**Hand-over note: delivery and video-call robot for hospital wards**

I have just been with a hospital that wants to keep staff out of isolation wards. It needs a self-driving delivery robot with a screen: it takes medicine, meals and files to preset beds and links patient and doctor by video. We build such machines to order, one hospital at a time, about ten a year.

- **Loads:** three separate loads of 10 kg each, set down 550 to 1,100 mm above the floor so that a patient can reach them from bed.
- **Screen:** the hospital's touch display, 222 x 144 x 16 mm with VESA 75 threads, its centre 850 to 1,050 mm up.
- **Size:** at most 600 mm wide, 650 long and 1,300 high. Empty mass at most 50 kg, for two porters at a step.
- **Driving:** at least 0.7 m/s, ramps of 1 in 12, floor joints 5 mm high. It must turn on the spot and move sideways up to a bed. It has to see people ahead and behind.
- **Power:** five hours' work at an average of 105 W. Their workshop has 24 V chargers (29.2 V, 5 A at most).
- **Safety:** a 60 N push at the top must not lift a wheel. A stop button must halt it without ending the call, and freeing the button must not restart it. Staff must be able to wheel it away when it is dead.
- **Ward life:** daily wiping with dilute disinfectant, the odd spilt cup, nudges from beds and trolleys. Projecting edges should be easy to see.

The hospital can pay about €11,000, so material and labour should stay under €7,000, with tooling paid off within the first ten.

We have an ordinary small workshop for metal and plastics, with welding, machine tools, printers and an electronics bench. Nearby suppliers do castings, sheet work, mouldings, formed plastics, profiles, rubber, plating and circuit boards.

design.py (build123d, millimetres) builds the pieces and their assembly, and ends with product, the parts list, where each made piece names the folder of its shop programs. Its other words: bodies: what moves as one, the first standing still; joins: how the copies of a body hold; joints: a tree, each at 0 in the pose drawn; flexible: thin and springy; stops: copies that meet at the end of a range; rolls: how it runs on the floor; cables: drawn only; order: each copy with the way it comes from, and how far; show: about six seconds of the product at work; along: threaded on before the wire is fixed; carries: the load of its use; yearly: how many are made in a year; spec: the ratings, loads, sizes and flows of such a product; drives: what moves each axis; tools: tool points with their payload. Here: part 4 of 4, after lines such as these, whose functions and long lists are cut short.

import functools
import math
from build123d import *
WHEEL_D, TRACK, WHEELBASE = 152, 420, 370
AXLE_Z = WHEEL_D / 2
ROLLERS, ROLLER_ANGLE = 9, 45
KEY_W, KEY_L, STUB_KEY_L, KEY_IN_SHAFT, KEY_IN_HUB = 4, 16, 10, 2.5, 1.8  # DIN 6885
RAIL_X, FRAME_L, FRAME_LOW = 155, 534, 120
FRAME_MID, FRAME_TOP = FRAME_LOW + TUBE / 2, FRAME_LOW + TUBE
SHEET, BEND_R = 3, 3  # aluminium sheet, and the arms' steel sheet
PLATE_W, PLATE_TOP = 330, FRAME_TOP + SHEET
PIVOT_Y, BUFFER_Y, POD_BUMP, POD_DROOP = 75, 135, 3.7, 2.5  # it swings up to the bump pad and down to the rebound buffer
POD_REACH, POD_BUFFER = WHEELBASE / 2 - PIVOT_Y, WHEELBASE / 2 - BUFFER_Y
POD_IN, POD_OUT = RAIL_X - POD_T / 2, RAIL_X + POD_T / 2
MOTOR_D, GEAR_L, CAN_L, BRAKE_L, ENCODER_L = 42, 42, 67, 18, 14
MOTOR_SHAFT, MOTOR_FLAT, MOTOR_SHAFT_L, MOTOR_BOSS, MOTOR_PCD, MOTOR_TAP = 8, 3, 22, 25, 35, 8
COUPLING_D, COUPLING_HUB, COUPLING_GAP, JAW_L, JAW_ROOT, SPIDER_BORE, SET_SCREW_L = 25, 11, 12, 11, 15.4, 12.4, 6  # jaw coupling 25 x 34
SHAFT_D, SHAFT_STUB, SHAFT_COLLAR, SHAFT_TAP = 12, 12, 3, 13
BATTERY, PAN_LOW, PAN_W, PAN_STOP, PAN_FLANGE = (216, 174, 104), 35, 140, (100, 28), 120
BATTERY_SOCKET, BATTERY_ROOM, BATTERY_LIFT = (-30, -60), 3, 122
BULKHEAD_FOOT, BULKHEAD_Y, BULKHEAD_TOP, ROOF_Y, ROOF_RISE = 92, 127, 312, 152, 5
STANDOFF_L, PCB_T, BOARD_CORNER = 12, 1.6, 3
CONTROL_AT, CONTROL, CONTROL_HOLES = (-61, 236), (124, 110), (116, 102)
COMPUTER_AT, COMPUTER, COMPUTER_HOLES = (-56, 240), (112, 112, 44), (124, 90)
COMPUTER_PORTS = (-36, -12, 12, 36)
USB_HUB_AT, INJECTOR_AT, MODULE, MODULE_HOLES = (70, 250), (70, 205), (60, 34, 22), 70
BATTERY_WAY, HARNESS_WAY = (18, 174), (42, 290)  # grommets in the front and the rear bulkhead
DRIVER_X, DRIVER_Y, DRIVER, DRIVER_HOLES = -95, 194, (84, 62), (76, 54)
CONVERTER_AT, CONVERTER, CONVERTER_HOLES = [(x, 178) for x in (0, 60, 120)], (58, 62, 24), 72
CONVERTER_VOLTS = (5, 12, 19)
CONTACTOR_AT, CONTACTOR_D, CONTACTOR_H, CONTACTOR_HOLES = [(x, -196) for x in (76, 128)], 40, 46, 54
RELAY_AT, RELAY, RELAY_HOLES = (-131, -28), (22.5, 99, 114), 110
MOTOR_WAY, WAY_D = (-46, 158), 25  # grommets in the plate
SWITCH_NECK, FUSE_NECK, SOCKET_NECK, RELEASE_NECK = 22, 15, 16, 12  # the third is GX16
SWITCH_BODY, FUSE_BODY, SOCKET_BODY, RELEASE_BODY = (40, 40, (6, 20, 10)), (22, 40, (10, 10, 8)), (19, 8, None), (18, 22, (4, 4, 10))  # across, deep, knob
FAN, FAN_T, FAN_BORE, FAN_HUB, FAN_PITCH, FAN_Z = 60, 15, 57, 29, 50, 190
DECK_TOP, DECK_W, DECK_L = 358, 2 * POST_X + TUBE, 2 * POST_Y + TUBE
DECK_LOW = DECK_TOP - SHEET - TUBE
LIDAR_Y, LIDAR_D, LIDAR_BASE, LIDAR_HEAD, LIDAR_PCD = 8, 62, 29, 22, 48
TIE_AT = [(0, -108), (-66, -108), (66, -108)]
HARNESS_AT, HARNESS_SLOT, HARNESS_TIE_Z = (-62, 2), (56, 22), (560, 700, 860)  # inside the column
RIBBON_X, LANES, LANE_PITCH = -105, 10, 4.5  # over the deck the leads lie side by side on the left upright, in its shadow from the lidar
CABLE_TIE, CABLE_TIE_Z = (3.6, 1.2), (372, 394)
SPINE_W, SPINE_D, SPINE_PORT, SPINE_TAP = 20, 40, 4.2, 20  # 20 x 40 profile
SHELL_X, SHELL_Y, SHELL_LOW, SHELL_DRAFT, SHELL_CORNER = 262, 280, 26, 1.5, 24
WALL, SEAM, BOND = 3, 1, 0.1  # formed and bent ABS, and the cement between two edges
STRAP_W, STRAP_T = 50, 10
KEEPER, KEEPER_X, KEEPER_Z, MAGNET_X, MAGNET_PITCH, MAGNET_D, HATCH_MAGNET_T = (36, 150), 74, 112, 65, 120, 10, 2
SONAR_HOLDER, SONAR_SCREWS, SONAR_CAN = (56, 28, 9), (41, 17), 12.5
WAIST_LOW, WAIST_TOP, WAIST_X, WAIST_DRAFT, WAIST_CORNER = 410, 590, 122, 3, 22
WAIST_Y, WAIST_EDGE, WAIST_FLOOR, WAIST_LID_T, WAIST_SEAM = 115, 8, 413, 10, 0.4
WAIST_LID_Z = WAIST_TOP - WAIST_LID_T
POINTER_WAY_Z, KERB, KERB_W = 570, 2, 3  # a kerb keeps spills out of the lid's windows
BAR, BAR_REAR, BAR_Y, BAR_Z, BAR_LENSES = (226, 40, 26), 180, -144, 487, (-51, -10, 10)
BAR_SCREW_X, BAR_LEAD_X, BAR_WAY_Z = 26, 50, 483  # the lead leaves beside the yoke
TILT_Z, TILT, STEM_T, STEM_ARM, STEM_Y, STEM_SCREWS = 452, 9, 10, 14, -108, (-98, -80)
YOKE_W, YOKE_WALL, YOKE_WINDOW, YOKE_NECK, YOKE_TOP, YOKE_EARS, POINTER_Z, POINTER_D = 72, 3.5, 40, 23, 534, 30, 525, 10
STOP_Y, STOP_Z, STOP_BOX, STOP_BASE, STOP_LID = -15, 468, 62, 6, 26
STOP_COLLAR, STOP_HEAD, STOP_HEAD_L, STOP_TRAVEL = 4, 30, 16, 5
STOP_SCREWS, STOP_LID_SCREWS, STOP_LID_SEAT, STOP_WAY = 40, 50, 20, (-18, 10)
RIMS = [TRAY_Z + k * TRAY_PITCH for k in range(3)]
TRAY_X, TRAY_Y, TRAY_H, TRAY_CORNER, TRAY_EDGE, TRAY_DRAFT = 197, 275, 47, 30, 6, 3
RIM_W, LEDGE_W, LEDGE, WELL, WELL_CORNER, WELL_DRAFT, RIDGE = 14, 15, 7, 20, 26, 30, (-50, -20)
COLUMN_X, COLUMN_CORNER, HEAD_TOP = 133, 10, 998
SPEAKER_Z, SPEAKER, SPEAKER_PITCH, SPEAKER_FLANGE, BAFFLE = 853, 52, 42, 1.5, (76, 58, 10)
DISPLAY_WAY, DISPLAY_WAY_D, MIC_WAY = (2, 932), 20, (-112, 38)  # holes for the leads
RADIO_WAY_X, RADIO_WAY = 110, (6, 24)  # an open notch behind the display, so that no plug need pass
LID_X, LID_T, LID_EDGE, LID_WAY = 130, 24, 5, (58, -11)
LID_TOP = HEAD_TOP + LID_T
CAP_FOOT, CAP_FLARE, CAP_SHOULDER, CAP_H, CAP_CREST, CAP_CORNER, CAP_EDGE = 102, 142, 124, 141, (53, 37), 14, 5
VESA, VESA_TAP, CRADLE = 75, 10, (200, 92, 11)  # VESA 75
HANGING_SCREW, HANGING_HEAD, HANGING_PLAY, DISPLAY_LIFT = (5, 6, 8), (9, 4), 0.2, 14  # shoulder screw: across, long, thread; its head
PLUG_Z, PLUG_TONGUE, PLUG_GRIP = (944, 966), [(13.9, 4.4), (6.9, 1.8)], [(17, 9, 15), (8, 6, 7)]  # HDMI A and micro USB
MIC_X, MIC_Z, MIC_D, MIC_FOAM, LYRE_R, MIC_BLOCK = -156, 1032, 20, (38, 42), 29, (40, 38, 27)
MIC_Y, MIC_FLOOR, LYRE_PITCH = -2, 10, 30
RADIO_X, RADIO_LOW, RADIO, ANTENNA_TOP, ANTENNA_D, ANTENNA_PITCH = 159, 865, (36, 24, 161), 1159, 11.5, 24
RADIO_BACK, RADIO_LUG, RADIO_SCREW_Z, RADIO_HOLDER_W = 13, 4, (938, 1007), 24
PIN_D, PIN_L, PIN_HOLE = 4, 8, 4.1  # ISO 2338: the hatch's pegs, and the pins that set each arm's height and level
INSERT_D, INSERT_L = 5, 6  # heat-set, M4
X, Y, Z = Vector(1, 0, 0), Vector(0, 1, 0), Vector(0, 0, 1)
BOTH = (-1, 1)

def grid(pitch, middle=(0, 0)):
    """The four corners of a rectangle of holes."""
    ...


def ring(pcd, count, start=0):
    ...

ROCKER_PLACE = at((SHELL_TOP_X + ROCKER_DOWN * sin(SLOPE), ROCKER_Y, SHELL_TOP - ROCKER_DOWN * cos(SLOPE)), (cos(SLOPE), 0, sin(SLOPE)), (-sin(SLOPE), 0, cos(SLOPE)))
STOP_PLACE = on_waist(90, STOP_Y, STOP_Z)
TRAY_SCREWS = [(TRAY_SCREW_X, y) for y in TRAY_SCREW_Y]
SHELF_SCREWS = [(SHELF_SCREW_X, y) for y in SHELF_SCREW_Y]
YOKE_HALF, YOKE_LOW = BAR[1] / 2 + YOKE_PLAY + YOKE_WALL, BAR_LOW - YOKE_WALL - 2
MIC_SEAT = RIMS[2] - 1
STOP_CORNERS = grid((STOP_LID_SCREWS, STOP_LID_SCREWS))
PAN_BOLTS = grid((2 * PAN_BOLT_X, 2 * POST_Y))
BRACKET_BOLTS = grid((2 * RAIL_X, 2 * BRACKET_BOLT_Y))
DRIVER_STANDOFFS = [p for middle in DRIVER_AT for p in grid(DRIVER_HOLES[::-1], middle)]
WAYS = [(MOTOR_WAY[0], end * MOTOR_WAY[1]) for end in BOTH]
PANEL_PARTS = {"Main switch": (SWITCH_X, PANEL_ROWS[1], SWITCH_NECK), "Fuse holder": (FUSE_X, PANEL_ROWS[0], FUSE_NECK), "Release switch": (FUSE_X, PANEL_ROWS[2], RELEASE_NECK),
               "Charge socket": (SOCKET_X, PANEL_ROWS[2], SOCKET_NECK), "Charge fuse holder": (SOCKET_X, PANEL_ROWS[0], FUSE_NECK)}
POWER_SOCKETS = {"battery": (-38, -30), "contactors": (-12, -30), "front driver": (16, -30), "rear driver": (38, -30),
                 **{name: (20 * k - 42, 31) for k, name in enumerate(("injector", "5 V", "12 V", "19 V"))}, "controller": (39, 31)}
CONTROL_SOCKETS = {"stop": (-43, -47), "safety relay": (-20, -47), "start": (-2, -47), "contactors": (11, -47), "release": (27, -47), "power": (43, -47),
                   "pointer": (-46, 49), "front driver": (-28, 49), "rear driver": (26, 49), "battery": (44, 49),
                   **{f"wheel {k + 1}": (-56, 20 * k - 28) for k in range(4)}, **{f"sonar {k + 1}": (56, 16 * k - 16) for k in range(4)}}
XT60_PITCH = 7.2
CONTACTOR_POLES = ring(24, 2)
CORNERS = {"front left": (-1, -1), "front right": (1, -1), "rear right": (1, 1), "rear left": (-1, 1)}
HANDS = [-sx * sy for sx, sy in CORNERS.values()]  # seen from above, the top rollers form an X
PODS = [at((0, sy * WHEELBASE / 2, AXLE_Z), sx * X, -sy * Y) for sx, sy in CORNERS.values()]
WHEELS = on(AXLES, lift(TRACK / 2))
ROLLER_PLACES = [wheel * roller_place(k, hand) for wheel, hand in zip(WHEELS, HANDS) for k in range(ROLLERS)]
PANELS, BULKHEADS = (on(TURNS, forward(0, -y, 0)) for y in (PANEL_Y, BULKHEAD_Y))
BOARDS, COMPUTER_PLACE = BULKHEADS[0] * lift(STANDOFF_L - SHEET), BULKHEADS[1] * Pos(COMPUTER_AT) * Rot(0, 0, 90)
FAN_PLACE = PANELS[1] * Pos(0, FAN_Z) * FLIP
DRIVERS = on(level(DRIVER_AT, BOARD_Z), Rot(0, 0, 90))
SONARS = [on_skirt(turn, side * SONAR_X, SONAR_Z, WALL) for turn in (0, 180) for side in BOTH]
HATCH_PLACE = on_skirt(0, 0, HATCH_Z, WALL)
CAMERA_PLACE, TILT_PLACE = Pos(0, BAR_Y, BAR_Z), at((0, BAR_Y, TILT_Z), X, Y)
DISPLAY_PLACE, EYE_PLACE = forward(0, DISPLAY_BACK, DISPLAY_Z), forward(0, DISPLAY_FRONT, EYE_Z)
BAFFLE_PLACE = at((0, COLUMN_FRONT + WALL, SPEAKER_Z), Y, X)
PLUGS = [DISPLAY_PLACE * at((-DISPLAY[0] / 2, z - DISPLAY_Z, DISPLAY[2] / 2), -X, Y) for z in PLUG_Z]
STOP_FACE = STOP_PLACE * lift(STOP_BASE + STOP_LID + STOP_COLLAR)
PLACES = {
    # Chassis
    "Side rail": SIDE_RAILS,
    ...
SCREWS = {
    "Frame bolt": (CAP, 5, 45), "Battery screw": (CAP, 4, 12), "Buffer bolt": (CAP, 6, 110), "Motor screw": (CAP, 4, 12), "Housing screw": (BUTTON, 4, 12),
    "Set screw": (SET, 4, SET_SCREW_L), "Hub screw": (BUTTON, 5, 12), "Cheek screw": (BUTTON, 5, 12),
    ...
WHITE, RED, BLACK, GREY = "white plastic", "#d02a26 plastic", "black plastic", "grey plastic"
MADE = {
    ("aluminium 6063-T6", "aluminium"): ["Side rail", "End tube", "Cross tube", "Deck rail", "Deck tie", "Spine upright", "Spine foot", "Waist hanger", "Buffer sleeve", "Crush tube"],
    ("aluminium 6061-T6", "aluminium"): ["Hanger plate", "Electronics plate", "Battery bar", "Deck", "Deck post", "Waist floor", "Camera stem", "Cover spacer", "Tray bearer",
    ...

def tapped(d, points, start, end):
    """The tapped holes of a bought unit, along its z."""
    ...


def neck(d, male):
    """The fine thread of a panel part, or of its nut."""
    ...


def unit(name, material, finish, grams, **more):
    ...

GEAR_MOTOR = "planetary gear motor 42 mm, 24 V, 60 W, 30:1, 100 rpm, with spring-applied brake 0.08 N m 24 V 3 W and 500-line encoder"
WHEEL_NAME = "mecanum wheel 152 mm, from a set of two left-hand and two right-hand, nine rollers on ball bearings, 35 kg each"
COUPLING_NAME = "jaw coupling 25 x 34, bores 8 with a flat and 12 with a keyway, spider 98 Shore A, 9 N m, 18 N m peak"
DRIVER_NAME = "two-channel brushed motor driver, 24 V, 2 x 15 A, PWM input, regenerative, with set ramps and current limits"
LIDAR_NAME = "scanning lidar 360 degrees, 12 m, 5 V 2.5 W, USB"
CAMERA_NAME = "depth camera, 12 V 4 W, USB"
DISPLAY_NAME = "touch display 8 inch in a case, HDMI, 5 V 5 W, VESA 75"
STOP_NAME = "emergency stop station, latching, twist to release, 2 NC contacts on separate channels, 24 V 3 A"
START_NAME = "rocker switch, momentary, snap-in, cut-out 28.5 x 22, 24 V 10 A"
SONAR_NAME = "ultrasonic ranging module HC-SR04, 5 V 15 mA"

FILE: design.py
MIC_NAME = "shotgun microphone with lyre mount, 3.5 mm plug"
FAN_NAME = "axial fan 60 x 60 x 15, 12 V, 28 m3/h"
SWITCH_NAME, SOCKET_NAME = "battery isolator switch, 22 mm panel, 48 V 50 A", "keyed charge socket, 16 mm panel, 30 V 7 A"
RELEASE_NAME = "changeover toggle switch, 12 mm panel, 24 V 6 A"
FUSE_NAMES = {name: f"panel fuse holder with {amperes} A fuse, 15 mm" for name, amperes in (("Fuse holder", 30), ("Charge fuse holder", 6.3))}
BOUGHT = {
    **{name: {"bought": f"{kind}{d}x{length}"} for name, (kind, d, length) in SCREWS.items()},
    **{name: {"bought": f"ISO10511 M{d}"} for name, d in (("Buffer nut", 6), ("Frame nut", 5), ("Tilt nut", 5), ("Fan nut", 4))},
    **{name: {"bought": f"CLINCH M{d}"} for name, d in (("Bulkhead nut", 3), ("Plate nut", 4), ("Bracket nut", 4), ("Arm nut", 4), ("Floor nut", 5))},
    **{f"Wheel bearing {race} ring": {"bought": "BEARING 6001"} for race in ("inner", "outer")},
    **{name: {"bought": f"ISO2338 {PIN_D}x{PIN_L}"} for name in ("Arm pin", "Hatch peg")},
    "Stop insert": {"bought": f"INSERT M4x{INSERT_L}"},
    "Display screw": unit("shoulder screw 5 x 6, M4, 12.9", "alloy steel 12.9", "blackened steel", 3.4, threads=[{"male": True, "d": 4, "pitch": 0.7, "from": [0, 0, -2], "to": [0, 0, -HANGING_SCREW[2]]}]),
    "Standoff": {"bought": f"STANDOFF M3x{STANDOFF_L}"},
    "Hatch magnet": {"bought": f"MAGNET {MAGNET_D}x{HATCH_MAGNET_T}"},
    "Keeper magnet": {"bought": f"MAGNET {MAGNET_D}x{WALL}"},
    "Hammer nut": unit("hammer nut with sprung ball for profile 20, slot 6, M5, steel", "mild steel", "zinc steel", 2.5, threads=tapped(5, [(0, 0)], 1.3, -3.1)),
    "Pod bush": unit("flanged plain bush 12 x 14 x 9, flange 20, plastic", "filled pa6 with solid lubricant", "dark grey plastic", 0.8),
    "Rod circlip": unit("shaft circlip DIN 471 12 x 1, groove 11.5 x 1.1", "spring steel", "blackened spring steel", 0.5, flexible=True),
    "Housing circlip": unit("bore circlip DIN 472 28 x 1.2, groove 29.4 x 1.3", "spring steel", "blackened spring steel", 1.8, flexible=True),
    **{name: unit(f"parallel key DIN6885 A 4 x 4 x {length}, steel C45", "steel C45", "bright steel", grams) for name, length, grams in (("Key", KEY_L, 1.9), ("Coupling key", STUB_KEY_L, 1.1))},
    **{name: unit(COUPLING_NAME, "steel", "blackened steel", grams, threads=[{"male": False, "d": 4, "pitch": 0.7, "from": [side * COUPLING_D / 2, 0, COUPLING_HUB / 2], "to": [side * bore, 0, COUPLING_HUB / 2]}])
       for name, grams, side, bore in (("Motor coupling", 44, 1, MOTOR_FLAT), ("Coupling", 38, -1, SHAFT_D / 2))},
    "Coupling spider": unit(COUPLING_NAME, "TPU", RED, 3),
    **dict.fromkeys(["Right wheel", "Left wheel"], unit(WHEEL_NAME, "steel", "zinc steel", 690)),
    "Roller tyre": unit(WHEEL_NAME, "polyurethane rubber", "black rubber", 50),
    "Buffer washer": unit("large or penny washer M6, 25 x 1.5, zinc steel", "mild steel", "zinc steel", 5.4),
    "Grommet": unit("rubber grommet for a 25 mm hole, 25 x 19, 3 mm panel", "rubber", "black rubber", 3),
    "Display grommet": unit("slit rubber grommet for a 20 mm hole, 20 x 14, 3 mm panel", "rubber", "black rubber", 2),
    "Harness grommet": unit("oval rubber grommet for a 56 x 22 slot, 3 mm panel", "rubber", "black rubber", 5),
    "Cable tie": unit("cable tie 3.6 x 300, nylon, 180 N", "pa66", BLACK, 1.4, flexible=True),
    "Tie mount": unit("adhesive cable tie mount 14 x 14", "PA6", WHITE, 0.5),
    "Gearhead": unit(GEAR_MOTOR, "steel", "steel", 330, threads=tapped(4, ring(MOTOR_PCD, 4, 45), 0, -MOTOR_TAP)),
    "Motor": unit(GEAR_MOTOR, "steel", "zinc steel", 390),
    "Brake": unit(GEAR_MOTOR, "steel", "blackened steel", 120),
    "Encoder": unit(GEAR_MOTOR, "PC", BLACK, 25),
    "Motor shaft": unit(GEAR_MOTOR, "steel", "steel", 12),
    "Battery": unit("LiFePO4 battery pack 24 V 25 Ah in a sealed case, with management board, protection, thermistor and SMBus charge gauge", "ABS", "dark blue plastic", 6000),
    "Computer": unit("mini computer, 19 V 40 W, with its mounting plate", "aluminium", "dark grey paint", 650),
    "USB hub": unit("internal four-port USB hub module, self-powered, 5 V, 1.5 A a port", "aluminium", "black paint", 70),
    "Power injector": unit("passive power-over-Ethernet injector module in a flanged case, 24 V 1 A, regulated from an input of 18 to 36 V", "aluminium", "black paint", 60),
    "Motor driver": unit(DRIVER_NAME, "FR4", "dark red paint", 60),
    "Driver heat sink": unit(DRIVER_NAME, "aluminium", "black anodised aluminium", 45),
    **{f"Converter {volts} V": unit(f"DC-DC converter 24 V to {volts} V, {amps} A, potted", "aluminium", "aluminium", 130) for volts, amps in ((5, 5), (12, 3), (19, 4))},
    "Contactor": unit("DC contactor with mirror contact, 24 V 2 W coil, 50 A", "PBT", BLACK, 150),
    "Safety relay": unit("two-channel emergency stop relay with monitored reset and feedback loop, 24 V 2 W, for a supply of 17 to 30 V, 2 NO contacts 6 A", "PA6", "yellow plastic", 190),
    "Release switch": unit(RELEASE_NAME, "PA6", BLACK, 20, threads=neck(RELEASE_NECK, True)),
    "Release switch nut": unit(RELEASE_NAME, "brass", "nickel", 2, threads=neck(RELEASE_NECK, False)),
    "Main switch": unit(SWITCH_NAME, "PA6", RED, 70, threads=neck(SWITCH_NECK, True)),
    "Main switch nut": unit(SWITCH_NAME, "PA6", BLACK, 1, threads=neck(SWITCH_NECK, False)),
    **{name: unit(sold_as, "bakelite", BLACK, 20, threads=neck(FUSE_NECK, True)) for name, sold_as in FUSE_NAMES.items()},
    **{f"{name} nut": unit(sold_as, "PA6", BLACK, 1, threads=neck(FUSE_NECK, False)) for name, sold_as in FUSE_NAMES.items()},
    "Charge socket": unit(SOCKET_NAME, "zinc", "nickel", 11, threads=neck(SOCKET_NECK, True)),
    "Charge socket nut": unit(SOCKET_NAME, "brass", "nickel", 2, threads=neck(SOCKET_NECK, False)),
    "Fan frame": unit(FAN_NAME, "pbt, glass-filled", BLACK, 24),
    "Fan rotor": unit(FAN_NAME, "pbt, glass-filled", "dark grey plastic", 17),
    "Lidar base": unit(LIDAR_NAME, "PC", BLACK, 100, threads=tapped(3, ring(LIDAR_PCD, 4, 45), 0, 7)),
    "Lidar head": unit(LIDAR_NAME, "PC", BLACK, 70),
    "Sonar": unit(SONAR_NAME, "aluminium", "aluminium", 8),
    "Sonar mesh": unit(SONAR_NAME, "steel", "black paint", 0.1),
    "Start switch": unit(START_NAME, "PA6", BLACK, 12),
    "Start rocker": unit(START_NAME, "PC", "#1c7a5a plastic", 3),
    "Depth camera": unit(CAMERA_NAME, "ABS", BLACK, 330, threads=tapped(4, [(side * BAR_SCREW_X, 0) for side in BOTH], -BAR[2] / 2, 8 - BAR[2] / 2)),
    "Depth lens": unit(CAMERA_NAME, "glass", "#34454d plastic", 0.5),
    "Pointer": unit("red pointer module 10 mm, class 1, 5 V 20 mA", "brass", "dark red paint", 8),
    "Stop base": unit(STOP_NAME, "PC", BLACK, 25, threads=tapped(3, STOP_CORNERS, STOP_BASE, 0)),
    "Stop box": unit(STOP_NAME, "PC", "#f0a818 plastic", 85),
    "Stop head": unit(STOP_NAME, "PC", "#e8453c plastic", 15),
    "Speaker": unit("speaker with a 52 mm square frame and its USB amplifier, 5 V 3 W", "steel", "zinc steel", 106),
    "Display": unit(DISPLAY_NAME, "ABS", BLACK, 420, threads=tapped(4, grid((VESA, VESA)), 0, VESA_TAP)),
    "Screen": unit(DISPLAY_NAME, "glass", "#d8e4ee plastic", 70),
    "Bezel stud": unit(DISPLAY_NAME, "steel", "steel", 0.1),
    "Video plug": unit("HDMI A plug of a moulded lead", "PVC", BLACK, 8),
    "Touch plug": unit("micro USB plug of a moulded lead", "PVC", BLACK, 2),
    "Eye module": unit("board camera 2 megapixel, 5 V 1 W, USB", "PC", BLACK, 10),
    "Microphone": unit(MIC_NAME, "aluminium", "black foam", 45),
    "Lyre": unit(MIC_NAME, "TPE", "#a8241c plastic", 18, threads=[{"male": False, "d": 4, "pitch": 0.7, "from": [0, MIC_SEAT - MIC_Z, 0], "to": [0, MIC_SEAT - MIC_Z + 7, 0]}]),
    "Radio": unit("Wi-Fi access point with two antennas, 24 V 8.5 W over its network lead", "ASA", WHITE, 150,
                  threads=[{"male": False, "d": 4, "pitch": 0.7, "from": [0, 0, z - RADIO_LOW], "to": [0, -8, z - RADIO_LOW]} for z in RADIO_SCREW_Z]),
}

# ---------------------------------------------------------------- Bodies, joins and joints


def every(*pieces, share=0, of=1):
    """The names of the copies of these pieces, or one of several equal shares of them."""
    return [f"{piece}-{k + 1}" for piece in pieces for k in range(share * len(PLACES[piece]) // of, (share + 1) * len(PLACES[piece]) // of)]


def place_of(copy):
    piece, number = copy.rsplit("-", 1)
    return PLACES[piece][int(number) - 1]


def xyz(vector):
    return [round(v, 4) for v in vector]


def heading(place, way=Z):
    """Where one of a place's own directions points."""
    return xyz((place * Pos(way)).position - place.position)


def corner(k, *pieces):
    return every(*pieces, share=k, of=len(CORNERS))


def wheel_frame(k):
    return every("Right wheel" if HANDS[k] > 0 else "Left wheel", share=HANDS[:k].count(HANDS[k]), of=2)


BODIES = {"frame": []}
JOINTS, STOPS = [], []
for k, (name, (sx, sy)) in enumerate(CORNERS.items()):
    BODIES[f"{name} pod"] = corner(k, "Pod", "Pod bush", "Gearhead", "Motor", "Brake", "Encoder", "Motor screw", "Bearing housing", "Housing screw", "Wheel bearing outer ring", "Outer spacer", "Housing circlip")
    BODIES[f"{name} wheel"] = wheel_frame(k) + corner(k, "Motor shaft", "Motor coupling", "Coupling spider", "Coupling", "Set screw", "Coupling key", "Wheel shaft", "Wheel bearing inner ring",
                                                      "Inner spacer", "Hub spacer", "Key", "Hub", "Hub washer", "Hub screw", "Cheek screw")
    JOINTS += [{"name": f"{name} pod", "type": "hinge", "on": "frame", "moves": f"{name} pod", "at": xyz((PODS[k] * Pos(POD_REACH, 0, RAIL_X)).position), "axis": [1, 0, 0],
                "range": sorted([sy * POD_BUMP, -sy * POD_DROOP]), "holds_by": corner(k, "Load buffer", "Pod")},
               {"name": f"{name} wheel", "type": "hinge", "on": f"{name} pod", "moves": f"{name} wheel", "at": xyz(WHEELS[k].position), "axis": [1, 0, 0]}]
    STOPS += [{"joint": f"{name} pod", "at": sy * POD_BUMP, "between": corner(k, "Pod") + [f"Bump pad-{k + 1}"]},
              {"joint": f"{name} pod", "at": -sy * POD_DROOP, "between": corner(k, "Pod", "Rebound buffer")}]
    for n in range(k * ROLLERS, (k + 1) * ROLLERS):
        BODIES[f"roller {n + 1}"] = [f"Roller tyre-{n + 1}"]
        JOINTS.append({"name": f"roller {n + 1}", "type": "hinge", "on": f"{name} wheel", "moves": f"roller {n + 1}", "at": xyz(ROLLER_PLACES[n].position), "axis": heading(ROLLER_PLACES[n])})
BODIES.update({"depth camera": every("Camera yoke", "Depth camera", "Depth lens", "Camera screw", "Pointer", "Tilt screw", "Tilt nut"),
               "stop head": every("Stop head"), "lidar head": every("Lidar head"), "fan rotor": every("Fan rotor")})
JOINTS += [
    {"name": "camera tilt", "type": "hinge", "on": "frame", "moves": "depth camera", "at": xyz(TILT_PLACE.position), "axis": [1, 0, 0], "range": [-TILT, TILT], "holds_by": ["Camera yoke-1", "Camera stem-1"]},
    # The stop button latches and is twisted to release; that twist and the throws of the start, release and main switches are not listed
    {"name": "stop", "type": "slide", "on": "frame", "moves": "stop head", "at": xyz(STOP_FACE.position), "axis": heading(STOP_FACE, -Z), "range": [0, STOP_TRAVEL], "holds_by": ["Stop head-1", "Stop box-1"]},
    {"name": "lidar", "type": "hinge", "on": "frame", "moves": "lidar head", "at": [0, LIDAR_Y, DECK_TOP], "axis": [0, 0, 1]},
    {"name": "fan", "type": "hinge", "on": "frame", "moves": "fan rotor", "at": xyz(FAN_PLACE.position), "axis": heading(FAN_PLACE)},
]


def joined(how, pieces, hosts):
    """The copies of a piece, shared out in turn among the copies of its hosts."""
    pieces, hosts = every(pieces), every(*hosts)
    return [[piece, hosts[k * len(hosts) // len(pieces)], how] for k, piece in enumerate(pieces)]


def one_each(how, piece, hosts):
    """The copies of a piece, each with the host that stands in its place in the list."""
    return [[copy, host, how] for copy, host in zip(every(piece), hosts, strict=True)]


ARMS = every("Tray arm", "Right shelf arm", "Left shelf arm")
JOINS = [
    *[[tube, rail, "weld"] for tubes, rails in ((("End tube", "Cross tube"), "Side rail"), (("Deck tie",), "Deck rail")) for tube in every(*tubes) for rail in every(rails)],
    *joined("weld", "Hanger plate", ["Side rail"]),
    *[join for piece, *hosts in (("Pod bush", "Pod"), ("Wheel bearing inner ring", "Wheel shaft"), ("Standoff", "Electronics plate", "Front bulkhead"), ("Plate nut", "Electronics plate"),
                                 ("Bulkhead nut", "Rear bulkhead"), ("Bracket nut", "Shell bracket"), ("Floor nut", "Waist floor"), ("Stop insert", "Stop backing"),
                                 ("Arm pin", "Tray arm", "Right shelf arm", "Left shelf arm")) for join in joined("press", piece, hosts)],
    *[[plug, "Display-1", "press"] for plug in every("Video plug", "Touch plug")],  # plugged in by hand and held by the sockets' springs
    *one_each("press", "Arm nut", [arm_name for arm_name in ARMS for _ in (TRAY_SCREWS if arm_name.startswith("Tray") else SHELF_SCREWS)]),
    *one_each("snap", "Grommet", ["Electronics plate-1"] * len(WAYS) + ["Front bulkhead-1"]),
    *joined("snap", "Harness grommet", ["Rear bulkhead"]),
    *joined("snap", "Display grommet", ["Face panel", "Waist"]),
    *joined("snap", "Start switch", ["Rear shell"]),
    *one_each("tie", "Cable tie", ["Spine foot-1"] * len(CABLE_TIE_Z)),
    *joined("snap", "Housing circlip", ["Bearing housing"]),
    *one_each("glue", "Tie mount", ["Deck-1"] * len(TIE_AT) + ["Spine upright-1"] * len(HARNESS_TIE_Z)),
    *one_each("glue", "Bump pad", [f"Side rail-{1 + (sx > 0)}" for sx, _ in CORNERS.values()] + [tube for tube in every("End tube") for _ in BOTH]),
    *one_each("glue", "Cover spacer", [cover for cover in ("Column cover-2", "Head back-1") for _ in BOTH]),
    *[join for piece, *hosts in (("Battery pad", "Battery bar"), ("Rebound buffer", "Buffer washer"), ("Stop backing", "Waist"), ("Right skirt band", "Front shell"), ("Left skirt band", "Front shell"),
                                 ("Rear skirt band", "Rear shell"), ("Seam strap", "Rear shell"), ("Shell plug", "Front shell", "Rear shell"), ("Hatch keeper", "Front shell"), ("Hatch magnet", "Hatch"),
                                 ("Hatch peg", "Hatch"), ("Keeper magnet", "Hatch keeper"), ("Sonar holder", "Front shell", "Rear shell"), ("Column seal", "Column cover", "Face panel", "Head back"),
                                 ("Waist", "Waist lid"), ("Pointer", "Camera yoke"), ("Speaker baffle", "Face panel"), ("Eye module", "Eye case"), ("Microphone block", "Left shelf"), ("Radio holder", "Right shelf"),
                                 *[(f"{half} {part}", half) for half in ("Right tray", "Left tray", "Right shelf", "Left shelf") for part in ("bottom", "band")]) for join in joined("glue", piece, hosts)],
    *[[a, b, "magnet"] for a in every("Hatch magnet") for b in every("Keeper magnet") if (place_of(a).position - place_of(b).position).length < MAGNET_D],
]

# ---------------------------------------------------------------- Order of assembly


def first(*copies):
    return [{"put": list(copies)}]


def bring(way, travel, *copies):
    return [{"put": list(copies), "from": xyz(way), "travel": travel}]


def fit(copies, travel=60, way=Z):
    """Each copy comes in along a direction of its own; those that come the same way share a step."""
    steps = {}
    for copy in copies:
        steps.setdefault(tuple(heading(place_of(copy), way)), []).append(copy)
    return [step for way, same in steps.items() for step in bring(way, travel, *same)]


def group(name, *steps):
    return [{"group": name, "steps": sum(steps, [])}]


def build_corner(k, name):
    out, set_screws = Vector(heading(PODS[k])), corner(k, "Set screw")
    bearings = list(zip(corner(k, "Wheel bearing inner ring"), corner(k, "Wheel bearing outer ring")))
    return [
        *group(f"{name} wheel", first(*corner(k, "Hub")), bring(out, 90, *wheel_frame(k), *corner(k, "Roller tyre")), fit(corner(k, "Cheek screw"), 30)),
        *group(f"{name} shaft", first(*corner(k, "Wheel shaft")), fit(corner(k, "Coupling key"), 20), bring(-out, 30, *corner(k, "Coupling")), fit(set_screws[1:], 20),
               bring(-out, 30, *corner(k, "Coupling spider"))),
        *group(f"{name} spindle", first(*corner(k, "Bearing housing")), bring(out, 50, *bearings[0]), bring(out, 40, *corner(k, "Inner spacer")), bring(out, 40, *corner(k, "Outer spacer")),
               bring(out, 30, *bearings[1]), fit(corner(k, "Housing circlip"), 20), bring(-out, 110, f"@{name} shaft")),
        *group(f"{name} pod", first(*corner(k, "Pod")), fit(corner(k, "Pod bush"), 20), bring(-out, 40, *corner(k, "Gearhead", "Motor", "Brake", "Encoder", "Motor shaft")), fit(corner(k, "Motor screw"), 40),
               bring(out, 40, *corner(k, "Motor coupling")), fit(set_screws[:1], 40), bring(out, 40, f"@{name} spindle"), fit(corner(k, "Housing screw"), 90),
               bring(out, 50, *corner(k, "Hub spacer")), fit(corner(k, "Key"), 40), bring(out, 100, f"@{name} wheel"), fit(corner(k, "Hub washer"), 30), fit(corner(k, "Hub screw"), 40)),
    ]


def build_half(half, k=0, of=1):
    shell, bottom, strip = (every(piece, share=k, of=of)[0] for piece in (half, f"{half} bottom", f"{half} band"))
    extra = {"Left shelf": ["Microphone block-1"], "Right shelf": ["Radio holder-1"]}.get(half, [])
    return group(shell, first(shell), bring(-Z, 30, bottom), bring(Z, 60, strip), *[bring(-Y, 60, copy) for copy in extra])


def build_arm(k):
    nuts = [nut for nut, host, _ in JOINS if host == ARMS[k] and nut.startswith("Arm nut")]
    return group(ARMS[k], first(ARMS[k]), fit(nuts, 70), fit(every("Arm pin", share=k, of=len(ARMS)), 20, -Z))


def build_cover(k, cover, *more):
    """A cover with its foam seal; a rear one also takes its two spacers."""
    spacers = bring(-Y, 60, *every("Cover spacer", share=k // 2, of=2)) if k % 2 else []
    return group(cover, first(cover), fit([f"Column seal-{k + 1}"], 60, -Y), spacers, *more)


def build_sonars(k):
    return sum((fit(every("Sonar holder", share=n, of=4), 30, -Z) + bring(heading(SONARS[n], -Z), 30, *every("Sonar", "Sonar mesh", share=n, of=4)) for n in (2 * k, 2 * k + 1)), []) + fit(every("Sonar screw", share=k, of=2), 20)


def build_tray(k):
    arms = every("Tray arm", share=k, of=2)
    return [*bring(X, 60, f"@{arms[0]}"), *bring(-X, 60, f"@{arms[1]}"), *fit(every("Arm screw", share=k, of=3), 20)]


def fit_bearers(k):
    level = (RIMS[k] - TRAY_H, RIMS[k])
    return bring(Z, 30, *at_height("Tray bearer", *level)) + fit(at_height("Bearer screw", *level), 20)


def close_tray(k):
    return [*fit_bearers(k), *bring(X, 220, f"@Right tray-{k + 1}"), *bring(-X, 220, f"@Left tray-{k + 1}"), *fit(every("Tray screw")[8 * k:8 * k + 8], 20)]


def at_height(piece, low, high):
    return [copy for copy in every(piece) if low <= place_of(copy).position.Z < high]


STANDOFFS, BOARD_SCREWS, FRAME_BOLTS, FRAME_NUTS = (every(piece) for piece in ("Standoff", "Board screw", "Frame bolt", "Frame nut"))
ON_PLATE, UNDER_PANELS = len(DRIVER_STANDOFFS), len(PAN_BOLTS + BRACKET_BOLTS)
NUT_LEVELS = sorted({round(place.position.Z) for place in PLACES["Hammer nut"]})
ORDER = sum([
    *[build_corner(k, name) for k, name in enumerate(CORNERS)],
    group("plate", first("Electronics plate-1"), fit(STANDOFFS[:ON_PLATE], 30, -Z), fit(every("Plate nut"), 20), fit(every("Grommet")[:-1], 20)),
    group("front bulkhead", first("Front bulkhead-1"), fit(STANDOFFS[ON_PLATE:], 30, -Z), fit(every("Grommet")[-1:], 20)),
    group("rear bulkhead", first("Rear bulkhead-1"), fit(every("Bulkhead nut"), 20), fit(every("Harness grommet"), 20)),
    group("battery bar", first("Battery bar-1"), bring(-Z, 20, "Battery pad-1")),
    *[group(name, first(name), fit(every("Bracket nut", share=k, of=2), 20)) for k, name in enumerate(every("Shell bracket"))],
    group("service panel", first("Service panel-1"), *[bring(Y, 40, f"{name}-1") + bring(-Y, 30, f"{name} nut-1") for name in PANEL_PARTS]),
    group("fan panel", first("Fan panel-1"), bring(-Y, 30, "Fan frame-1", "Fan rotor-1"), fit(every("Fan screw"), 30), fit(every("Fan nut"), 20)),
    group("waist floor", first("Waist floor-1"), fit(every("Floor nut"), 20), bring(Z, 30, "Camera stem-1"), fit(every("Stem screw"), 20)),
    group("spine", first("Deck rail-1"), bring(X, 40, *every("Deck tie")), bring(X, 40, "Deck rail-2"), fit(at_height("Crush tube", DECK_LOW, DECK_TOP), 30),
          bring(Z, 30, "Deck-1"), bring(Z, 30, *every("Spine upright")), fit(every("Spine screw")),
          *[bring(Z, HEAD_TOP - z + 20, *at_height("Hammer nut", z - 0.5, z + 0.5)) for z in NUT_LEVELS],
          fit(every("Spine foot")[:4], 120, Y), fit(every("Foot screw", share=0, of=3), 20), fit(every("Foot bolt")), fit(FRAME_NUTS[len(FRAME_BOLTS):], 20),
          bring(-Y, 180, "Lidar base-1", "Lidar head-1"), fit(every("Lidar screw"), 40), fit(at_height("Tie mount", DECK_LOW, WAIST_LOW), 20)),
    group("stop backing", first("Stop backing-1"), fit(every("Stop insert"), 20)),
    group("waist", first("Waist-1"), bring(-X, 30, "@stop backing"), fit(["Display grommet-2"], 20), bring(Z, 20, "Waist lid-1")),
    group("depth camera", first("Camera yoke-1"), bring(X, 180, *every("Depth camera", "Depth lens")), fit(every("Camera screw"), 40), fit(every("Pointer"), 40)),
    *[build_arm(k) for k in range(len(ARMS))],
    *[build_half(f"{side} tray", k, 2) for k in (0, 1) for side in ("Right", "Left")], build_half("Right shelf"), build_half("Left shelf"),
    build_cover(0, "Column cover-1"), build_cover(1, "Column cover-2"), build_cover(3, "Head back-1"),
    build_cover(2, "Face panel-1", fit(["Display grommet-1"], 20, -Z), bring(Y, 60, "Speaker baffle-1"), bring(Y, 60, "Speaker-1"), fit(every("Speaker screw"), 50)),
    group("display", first(*every("Display", "Screen", "Bezel stud")), fit(every("Display screw"), 20)),
    group("cap", first("Column lid-1"), bring(Z, 30, "Cap plate-1"), fit(every("Cap screw"))),
    group("eye", first("Eye case-1"), fit(every("Eye module"), 30), fit(every("Eye face"), 20), fit(every("Eye screw"), 20)),
    group("hatch", first("Hatch-1"), fit(every("Hatch magnet", "Hatch peg"), 20, -Z)),
    *[group(name, first(name), fit(every("Keeper magnet", share=k, of=2), 20)) for k, name in enumerate(every("Hatch keeper"))],
    group("front shell", first("Front shell-1"), bring(Y, 60, "@Hatch keeper-1", "@Hatch keeper-2"), fit(every("Shell plug", share=0, of=2), 40, -Z), build_sonars(0),
          bring(X - Y, 60, "Right skirt band-1"), bring(-X - Y, 60, "Left skirt band-1")),
    group("rear shell", first("Rear shell-1"), fit(every("Shell plug", share=1, of=2), 40, -Z), build_sonars(1), bring(heading(ROCKER_PLACE), 50, "Start switch-1", "Start rocker-1"),
          bring(Y, 300, "Rear skirt band-1"), fit(every("Seam strap"), 60, X + Z)),
    # The base
    first("Side rail-1"), bring(X, 40, *every("End tube", "Cross tube")), bring(X, 40, "Side rail-2"),
    bring(-Z, 100, *every("Hanger plate")), fit(at_height("Crush tube", FRAME_LOW, FRAME_TOP), 30), fit(every("Bump pad"), 20), bring(Z, 40, "@plate"),
    bring(Z, 60, *every("Converter 5 V", "Converter 12 V", "Converter 19 V", "Contactor", "Safety relay")), fit(every("Unit screw"), 130),
    *[bring(Z, 60, *every("Motor driver", "Driver heat sink", share=k, of=2)) for k in (0, 1)], fit(BOARD_SCREWS[:ON_PLATE]),
    bring(-Z, 100, "Battery pan-1"), bring(Z, 140, "@front bulkhead", "@rear bulkhead", "@Shell bracket-1", "@Shell bracket-2"), fit(FRAME_BOLTS[:UNDER_PANELS]), fit(FRAME_NUTS[:UNDER_PANELS], 20),
    bring(Z, 200, *every("Deck post")), fit(every("Post screw", share=0, of=2)),
    fit(every("Controller board", "Power board", "Computer", "USB hub", "Power injector")), fit(BOARD_SCREWS[ON_PLATE:], 20),
    bring(Z, 100, "@service panel", "@fan panel"), fit(FRAME_BOLTS[UNDER_PANELS:]), fit(FRAME_NUTS[UNDER_PANELS:len(FRAME_BOLTS)], 20),
    bring(-Z, 100, *every("Load buffer")), *[bring(-Z, 160, f"@{name} pod") for name in CORNERS], fit(every("Pivot rod"), 60, -Z), fit(every("Rod circlip"), 30),
    fit(every("Buffer bolt"), 130), bring(-Z, 100, *every("Buffer sleeve")), bring(-Z, 40, *every("Rebound buffer")), fit(every("Buffer washer"), 30), fit(every("Buffer nut"), 30),
    # The column, from the deck upward
    bring(Z, 40, "@spine"), fit(every("Post screw", share=1, of=2)), [{"put": every("Cable tie"), "in_place": "tied"}],
    bring(Z, 620, "@waist floor"), fit(every("Spine foot")[4:], 120, Y), fit(every("Floor screw"), 40), fit(every("Foot screw", share=1, of=3), 20),
    fit(every("Waist hanger"), 60, Y), fit(every("Foot screw", share=2, of=3), 20), fit(at_height("Tie mount", WAIST_LOW, WAIST_TOP), 20),
    bring(Z, 620, "@waist"), fit(every("Waist screw"), 20), fit(at_height("Tie mount", WAIST_TOP, HEAD_TOP), 20),
    fit(["Stop base-1"], 30), fit(every("Stop screw"), 30), bring(heading(STOP_PLACE), 30, "Stop box-1", "Stop head-1"), fit(every("Stop lid screw"), 40),
    bring(-Y, 60, "@depth camera"), fit(every("Tilt screw")), fit(every("Tilt nut"), 20),
    build_tray(0), bring(-Y, 300, "@Column cover-1"), bring(Y, 300, "@Column cover-2"),
    fit(every("Cover screw"), 20), fit(every("Long cover screw", share=0, of=2)), close_tray(0),
    build_tray(1), bring(X, 60, "@Right shelf arm-1"), bring(-X, 60, "@Left shelf arm-1"), fit(every("Arm screw", share=2, of=3), 20),
    bring(-Y, 300, "@Face panel-1"), bring(-Y, 30, "Display cradle-1"), fit(every("Cradle screw"), 30), bring(Y, 300, "@Head back-1"), fit(every("Long cover screw", share=1, of=2)), close_tray(1),
    fit_bearers(2), bring(X, 220, "@Right shelf-1"), bring(-X, 220, "@Left shelf-1"), fit(every("Tray screw")[16:], 20),
    bring(Z, 60, "@cap"), fit(every("Lid screw")), [{"put": ["@display"], "path": [[0, 0, DISPLAY_LIFT], [0, -40, 0]]}], fit(every("Video plug", "Touch plug"), 30),
    bring(Z, 160, "@eye"), fit(every("Tail screw"), 30),
    bring(Z, 60, "Microphone-1", "Lyre-1"), fit(every("Lyre screw"), 50), bring(-Y, 60, "Radio-1"), fit(every("Radio screw"), 20),
    # The battery and the covers
    [{"put": ["Battery-1"], "path": [[0, 0, BATTERY_LIFT], [PLATE_W, 0, 0]]}], bring(Z, 30, "@battery bar"), fit(every("Battery screw"), 30),
    bring(Y, 320, "@rear shell"), bring(-Y, 320, "@front shell"), fit(every("Shell screw"), 20), bring(heading(HATCH_PLACE), 30, "@hatch"),
], [])

# ---------------------------------------------------------------- Cables

BLACK_LEAD, RED_LEAD, GREY_LEAD = "black rubber", "red rubber", "grey rubber"
BATTERY_TOP = PAN_LOW + SHEET + BATTERY[2] + 14
DRIP_Z = 262  # every lead from the column dips here before it climbs to a bulkhead, so that drops fall off it


def lead(d, finish, *corners, ends_on="frame", bend=6):
    """A cable along a line of corners, each rounded off over so many diameters."""
    points = [Vector(p) for p in corners]
    legs = [b - a for a, b in zip(points, points[1:])]
    room = [leg.length * (0.98 if k in (0, len(legs) - 1) else 0.49) for k, leg in enumerate(legs)]
    stations = [(points[0], legs[0])]
    for k in range(1, len(legs)):
        cut = min(room[k - 1], room[k], bend * d)
        stations += [(points[k] - legs[k - 1].normalized() * cut, legs[k - 1]), (points[k] + legs[k].normalized() * cut, legs[k])]
    stations.append((points[-1], legs[-1]))
    return {"d": d, "finish": finish, "through": [[ends_on if k >= len(stations) - 2 else "frame", xyz(p), xyz(way.normalized())] for k, (p, way) in enumerate(stations)]}


def rise(point, z):
    return [point, (point[0], point[1], z)]


def drop(point, z):
    return rise(point, z)[::-1]


def point_on(place, *local):
    return tuple((place * Pos(*local)).position)


def straight_out(place, x, y, start, length):
    return [point_on(place, x, y, z) for z in (start, start + length)]


def power(name, length=20, pole=0):
    """Straight out of a socket of the power board."""
    x, y = POWER_SOCKETS[name]
    return straight_out(PLACES["Power board"][0], x + pole * XT60_PITCH / 2, y, PCB_T + 10, length)


def control(name, length=18):
    return straight_out(PLACES["Controller board"][0], *CONTROL_SOCKETS[name], PCB_T + 7, length)


def module(name, across, up, length=22):
    return straight_out(PLACES[name][0], 18 * across, 5 * up, MODULE[2] - 3, length)

def stud(name, side, length=17):
    body, depth, _ = {"Main switch": SWITCH_BODY, "Charge socket": SOCKET_BODY, "Release switch": RELEASE_BODY}.get(name, FUSE_BODY)
    return straight_out(PLACES[name][0], side * body / 5, 0, -depth - 7, -length)


def pole(k, side, z):
    x, y = CONTACTOR_AT[k]
    return rise((x + side * CONTACTOR_POLES[0][0], y, PLATE_TOP + CONTACTOR_H + 8), z)


def mirror_contact(k, z=176, length=12):
    """Rearward, out of a contactor."""
    x, y = CONTACTOR_AT[k]
    return [(x, y + CONTACTOR_D / 2 + out, z) for out in (0, length)]


def converter(volts, across):
    """From a converter's rear end, upward."""
    x, y = CONVERTER_AT[CONVERTER_VOLTS.index(volts)]
    start = (x + across, y + CONVERTER[1] / 2, PLATE_TOP + CONVERTER[2] / 2)
    return [start, *rise((start[0], start[1] + 11, start[2]), 196)]


def port(end, k, row, length=24):
    """Out of one of the computer's left (-1) or right (1) ports."""
    return [point_on(COMPUTER_PLACE, COMPUTER_PORTS[k], end * (COMPUTER[1] / 2 + out), COMPUTER[2] / 2 + 3.5 * row) for out in (-3, length)]


def from_battery(k):
    """From the battery's socket through the front bulkhead."""
    x, z = (middle + 4 * side for middle, side in zip(BATTERY_WAY, grid((2, 2))[k]))
    return [*rise((BATTERY_SOCKET[0] + 8 * k - 12, BATTERY_SOCKET[1], BATTERY_TOP), z), (x, -95, z), (x, -BULKHEAD_Y - 25, z)]


def left_trunk(k):
    """Rearward, outside the safety relay."""
    return [(-152 - 7 * (k % 3), y, 224 + 8 * (k // 3)) for y in (-170, 172)]


def right_trunk(k):
    """Rearward, over the battery's way out."""
    return [(132 + 5 * k, y, 286) for y in (-168, 180)]


def ribbon(k):
    """Round the left upright, and down a lane on its outer face. The first four leads end in the waist and pass before it, the others behind."""
    y, z = LANE_PITCH * (k - (LANES - 1) / 2), 480 + 5 * min(k, LANES - 1 - k)
    beside = math.copysign(SPINE_D / 2 + 12, k - 3.5)
    return [(HARNESS_AT[0], beside, z + 10), (RIBBON_X, beside, z), (RIBBON_X, y, z - 30), (RIBBON_X, y, DRIP_Z)]


def harness(k, top):
    """From the head down through the waist's lid, and on as a lane of the ribbon."""
    x, y = HARNESS_AT[0] + LANE_PITCH * (k % 2 - 0.5), HARNESS_AT[1] + LANE_PITCH * (k // 2 - 3)
    return [(x, y, top), (x, y, WAIST_LID_Z - 45), *ribbon(k)]


def rear_way(k):
    """Through one of the ten lanes in the rear bulkhead."""
    return [point_on(BULKHEADS[1], HARNESS_WAY[0] + 8 * (k // 2 - 2), HARNESS_WAY[1] + 6 * (k % 2 - 0.5), out) for out in (-30, 40)]


def wheel_leads(k, name):
    (sx, sy), pod = CORNERS[name], f"{name} pod"
    x, y = sx * (POD_IN - GEAR_L - CAN_L - BRAKE_L - ENCODER_L / 2), sy * (WHEELBASE - MOTOR_D - 4) / 2
    outer, inner = ((MOTOR_WAY[0] + 4 * side, sy * MOTOR_WAY[1] + 4 * sx) for side in BOTH)
    terminal = point_on(DRIVERS[sy > 0], 18 * sx, 6 - DRIVER[1] / 2, PCB_T + 13)
    trunk = left_trunk(k - 2) if sy > 0 else []
    return [lead(4, RED_LEAD, *rise(terminal, 190), (*outer, 190), (*outer, 122), (x, y - sy * 22, AXLE_Z + 6), (x, y, AXLE_Z + 6), ends_on=pod),
            lead(4.5, GREY_LEAD, *control(f"wheel {k + 1}"), *trunk, (inner[0], inner[1] + sy * 12, 200), (*inner, 165), (*inner, 122), (x, y - sy * 30, AXLE_Z - 6), (x, y, AXLE_Z - 6), ends_on=pod)]


def sonar_lead(k):
    """Down past the frame's corner, and inboard of the wheel."""
    x, y, z = point_on(SONARS[k], 0, -9, -SONAR_HOLDER[2] - PCB_T - 4)
    sx, sy = math.copysign(1, x), math.copysign(1, y)
    way = [(sx * 60, -215, 226)] if sy < 0 else [*left_trunk(k + 1), *[(-100, 208, 234), (100, 208, 234)] * (sx > 0)]
    return lead(4, GREY_LEAD, *control(f"sonar {k + 1}", 30), *way, (sx * 182, sy * 250, 195), (sx * 182, y, 118), (sx * 160, y, 92), (sx * 160, y, z), (x - sx * 6, y, z))


def camera_lead(dx, lane, *start):
    x = BAR_LEAD_X + dx
    return lead(3, BLACK_LEAD, *start, *rear_way(lane)[::-1], *ribbon(lane)[::-1], (x, -60, BAR_WAY_Z), (x, -WAIST_Y, BAR_WAY_Z), (x, BAR_Y + BAR[1] / 2, BAR_WAY_Z), ends_on="depth camera")


def head_lead(d, finish, lane, top, start, end):
    return lead(d, finish, *start, *harness(lane, top), *rear_way(lane), *end[::-1])


PLUG_ENDS = [point_on(place, 0, 0, grip[2] + 6) for place, grip in zip(PLUGS, PLUG_GRIP)]
DECK_LEAD_Z, CONTROL_USB = DECK_TOP + 6, point_on(BOARDS, CONTROL_AT[0], CONTROL_AT[1] + CONTROL[1] / 2, PCB_T + 2.5)
CABLES = [
    # Battery, fuses, switches and charge socket
    lead(4.5, RED_LEAD, *from_battery(0), *stud("Fuse holder", 1)[::-1]),
    lead(4.5, RED_LEAD, *stud("Fuse holder", -1, 19), *stud("Main switch", 1, 19)[::-1]),
    lead(4.5, RED_LEAD, *stud("Main switch", -1), (-30, -182, 215), *power("battery", 24, 1)[::-1]),
    lead(4.5, BLACK_LEAD, *from_battery(1)[:-1], (BATTERY_WAY[0] - 4, -165, BATTERY_WAY[1] + 4), *power("battery", 16, -1)[::-1]),
    lead(3, RED_LEAD, *stud("Fuse holder", -1, 10), (17, -181, 156), *stud("Charge fuse holder", -1, 10)[::-1]),
    lead(3, RED_LEAD, *stud("Charge fuse holder", 1, 11), *stud("Charge socket", 1, 43)[::-1]),
    lead(3, BLACK_LEAD, *from_battery(3), *stud("Charge socket", -1, 45)[::-1]),
    lead(3, GREY_LEAD, *from_battery(2), (8, -158, 200), *control("battery", 13)[::-1]),
    lead(4, GREY_LEAD, *control("release"), *stud("Release switch", 0, 22)[::-1]),
    # Stop circuit, contactors, drivers, motors, brakes and encoders
    lead(4.5, RED_LEAD, *power("contactors", pole=-1), *pole(0, -1, 222)[::-1]),
    lead(4.5, RED_LEAD, *pole(0, 1, 218), *pole(1, -1, 218)[::-1]),
    lead(4.5, RED_LEAD, *pole(1, 1, 236), (75, -196, 236), *power("contactors", pole=1)[::-1]),
    *[lead(3.5, GREY_LEAD, *control("contactors", 14), (x, -158, 186), (x, y + CONTACTOR_D / 2, 186)) for x, y in CONTACTOR_AT],
    lead(2, GREY_LEAD, *mirror_contact(0), *mirror_contact(1)[::-1]),
    lead(6.5, GREY_LEAD, *control("safety relay", 28), (-172, -165, 205), (-174, -68, 268), *drop((RELAY_AT[0], RELAY_AT[1] - RELAY[1] / 2 + 10, PLATE_TOP + RELAY[2] - 20), 268)),
    lead(3, GREY_LEAD, *control("start", 24), (90, -182, 262), right_trunk(0)[0], (132, 0, 290), *straight_out(ROCKER_PLACE, 5, 5.5, -25, -20)[::-1]),
    lead(4.5, "yellow rubber", *control("stop"), (-140, -160, 270), (-140, -98, 290), *ribbon(0)[::-1],
         *straight_out(STOP_PLACE, STOP_WAY[0], 0, STOP_BASE, -30)[::-1]),
    *[lead(5.5, RED_LEAD, *power(f"{name} driver", 28), (20, -210, z), *way, *drop(point_on(DRIVERS[k], 0, 6 - DRIVER[1] / 2, PCB_T + 13), 214))
      for k, (name, z, way) in enumerate((("front", 232, []), ("rear", 242, [(-130, -210, 240), *left_trunk(2)])))],
    *[lead(4, GREY_LEAD, *control(f"{name} driver"), *way, *drop(point_on(DRIVERS[k], 0, DRIVER[1] / 2 - 5, PCB_T + 8), 200)) for k, (name, way) in enumerate((("front", []), ("rear", left_trunk(6))))],
    *[cable for k, name in enumerate(CORNERS) for cable in wheel_leads(k, name)],
    # Converters and what they feed
    *[lead(3.5, RED_LEAD, *power(f"{volts} V", 14 + 4 * k), *right_trunk(k + 1), *converter(volts, 14)[::-1]) for k, volts in enumerate(CONVERTER_VOLTS)],
    lead(3, RED_LEAD, *power("injector", 26), *right_trunk(4), (-40, 196, 240), *module("Power injector", 1, 0)[::-1]),
    lead(4.5, RED_LEAD, *power("controller", 30), *control("power", 34)[::-1]),
    lead(3.5, RED_LEAD, *converter(5, -14), *module("USB hub", -1, -1)[::-1]),
    lead(3.5, BLACK_LEAD, *converter(19, -14), (142, 186, 200), *port(1, 0, 0)[::-1]),
    lead(2.5, RED_LEAD, *converter(12, -14), (46, 220, 236), *drop(point_on(FAN_PLACE, -16, -FAN / 2, FAN_T / 2), 236)),
    # Controller
    lead(3.5, BLACK_LEAD, *rise(CONTROL_USB, 303), (CONTROL_AT[0], -164, 303), *left_trunk(7), (-30, 180, 180), *port(-1, 0, 1)[::-1]),
    lead(2, "#5a3a8a rubber", *control("pointer", 12), (-134, -156, 288), (-134, -92, 294), *ribbon(1)[::-1], (0, -50, POINTER_WAY_Z), (0, -122, POINTER_WAY_Z), (0, -122, POINTER_Z),
         (0, BAR_Y - YOKE_HALF + 24, POINTER_Z), ends_on="depth camera"),
    *[sonar_lead(k) for k in range(len(SONARS))],
    # Computer, hub and injector
    lead(3.5, BLACK_LEAD, *port(-1, 1, -1), (-30, 172, 240), *module("USB hub", -1, 1)[::-1]),
    lead(3.5, "white rubber", *port(-1, 0, -1), (-24, 176, 204), *module("Power injector", -1, 0, 30)[::-1]),
    lead(3.5, BLACK_LEAD, (0, LIDAR_Y - LIDAR_D / 2, DECK_LEAD_Z), (*TIE_AT[0], DECK_LEAD_Z), (*TIE_AT[1], DECK_LEAD_Z), (-80, -90, DECK_LEAD_Z), *rise((-107, -86, DECK_LEAD_Z), DRIP_Z), *rear_way(1),
         *module("USB hub", 1, 1)[::-1]),
    camera_lead(-1.6, 2, *port(-1, 2, 1)),
    camera_lead(1.6, 3, *converter(12, 0), (-20, 190, 262)),
    head_lead(4.5, BLACK_LEAD, 8, 830, [PLUG_ENDS[0], (-160, *PLUG_ENDS[0][1:]), *[(x, DISPLAY_WAY[0], DISPLAY_WAY[1] - 2.5) for x in (-160, -114)], (-114, 32, 880), (-68, 32, 865)], port(-1, 2, -1, 30)),
    head_lead(3, BLACK_LEAD, 6, 835, [PLUG_ENDS[1], (-142, *PLUG_ENDS[1][1:]), (-166, -36, 948), *[(x, DISPLAY_WAY[0], DISPLAY_WAY[1] + 3) for x in (-160, -121)], (-121, 38, 890), (-70, 38, 875)],
              module("USB hub", 0, 1)),
    head_lead(3, BLACK_LEAD, 5, 895, [point_on(EYE_PLACE, 10.5, 2, 6), point_on(EYE_PLACE, 26, 2, 6), (44, -44, 1044), (*LID_WAY, 1040), (*LID_WAY, 905)], port(-1, 1, 1)),
    head_lead(3, BLACK_LEAD, 9, 845, [*[(MIC_X, MIC_Y + y, MIC_Z) for y in (32, 54)], (*MIC_WAY, MIC_Z), (*MIC_WAY, 935), (-108, 44, 895), (-62, 44, 885)], port(-1, 3, 0, 14)),
    head_lead(3, BLACK_LEAD, 7, SPEAKER_Z - 20, [*straight_out(BAFFLE_PLACE, 0, 0, BAFFLE[2] + 32, 18), (-45, 36, SPEAKER_Z)], module("USB hub", 0, -1)),
    head_lead(3.5, "white rubber", 4, 885, [*rise((RADIO_X, 1, RADIO_LOW), 828), (138, -9, 828), (139, -30, 872), (116, -29, 900), *[(RADIO_WAY_X, y, HEAD_TOP - 12) for y in (-29, -4)], (116, -4, 915),
                                             (116, 40, 892), (0, 40, 892)], module("Power injector", 0, 0)),
]

TRAY_KG = 10
product = {
    "name": "Hospital delivery robot",
    "yearly": 10,
    "pieces": {**{name: {"folder": name.lower().replace(" ", "_"), "material": material, "finish": finish, **({"flexible": True} if material == "PET" else {})}
                  for (material, finish), names in MADE.items() for name in names}, **BOUGHT},
    "bodies": BODIES,
    "joins": JOINS,
    "joints": JOINTS,
    "stops": STOPS,
    "drives": [{"joint": f"{name} wheel", "by": corner(k, "Gearhead", "Motor shaft"), "rated": 3, "peak": 8, "speed": 600, "brake": True} for k, name in enumerate(CORNERS)],
    "rolls": {"along": [0, -1, 0], "wheels": [[f"{name} wheel", *corner(k, "Roller tyre")] for k, name in enumerate(CORNERS)]},
    "tools": [{"on": f"Right tray-{k + 1}", "at": [0, (RIM_W - TRAY_Y + RIDGE[0]) / 2, rim - WELL], "payload_kg": TRAY_KG} for k, rim in enumerate(RIMS[:2])],
    "carries": [{"on": [f"Right tray-{k}", f"Left tray-{k}"], "newtons": 10 * TRAY_KG} for k in (1, 2)] + [{"on": ["Right shelf-1", "Left shelf-1"], "newtons": 10 * TRAY_KG}],
    # Rails
    #   24 V 30 A, from 20 V empty to 29.2 V on charge: battery, main fuse, main switch, power board. Charge line, 5 A: socket, 6.3 A fuse, main fuse, battery.
    #   24 V drive, 2 x 15 A: power board, two contactors in series, two fuses, the front and the rear driver. A 150 ohm resistor charges it before they close; a diode returns its surges to the battery.
    #   19 V 4 A: converter, computer.   12 V 3 A: converter, fan and depth camera.   5 V 5 A: converter, USB hub.   24 V 1 A, regulated: injector, access point.
    #   24 V 2 A: controller board, which makes its own 5 V, and feeds the safety relay, the contactors' coils and the brakes.
    # Each load, what drives or reads it, and its lead
    #   Wheel motors, 2.5 A rated and 7 A peak: one channel of the driver at their end; twin 1 mm2 through that end's grommet.
    #     The drivers speed up at 0.8 m/s2, slow down at 1.5 and brake with 1 A at most, 3.1 N m a wheel with the gearhead's friction; the peak is for climbing a sill.
    #   Brakes, 0.13 A each, and encoders: the controller's brake transistor and counter inputs; six cores through the same grommets. Unfed, each brake holds 2.4 N m at its wheel; a 1:12 ramp asks 1.
    #   Stop button: each NC contact is one channel of the safety relay; four cores up the harness. The relay's two outputs feed one contactor's coil each, and the first also the brakes.
    #   Start switch: the relay's reset, in series with both contactors' mirror contacts; twin lead. Freeing the stop button starts nothing, and a welded contactor bars the reset.
    #   Contactors: three cores each, for the coil and one end of the mirror contact; a single core links the two mirror contacts' other ends.
    #   Watchdog: a monostable on the controller holds the coils and brakes fed only while the processor pulses it, and lets go 0.2 s after the last pulse.
    #   Release switch, behind the hatch: at "push" it cuts the relay's supply and feeds the brakes, from the battery or the charger, so that the robot can be wheeled; three cores.
    #   Battery gauge: the controller's I2C bus; three cores. The controller also measures the battery's and the drivers' rail, the latter through a 10 k resistor on the power board.
    #   Drivers: PWM and direction from the controller; five cores. Sonars (four cores each) and pointer: the controller's 5 V and pins. Fan: the 12 V converter.
    #   Lidar, speaker and the display's supply and touch: the hub's ports. Cameras, video, microphone, hub, injector and controller: the computer's ports.
    "cables": CABLES,
    "order": ORDER,
    "show": [{"move": {"roll": 700, "lidar": 1440, "fan": 3600}, "seconds": 2.5}, {"light": True, "seconds": 1}, {"move": {"roll": 0, "lidar": 2880, "fan": 7200}, "seconds": 2.5}],
    "spec": {"size": [2 * (SHELL_X + STRAP_T), 2 * SHELL_Y, LID_TOP + CAP_H], "grams": 45000, "volts": 24, "watts": 105, "run_hours": 5},
}
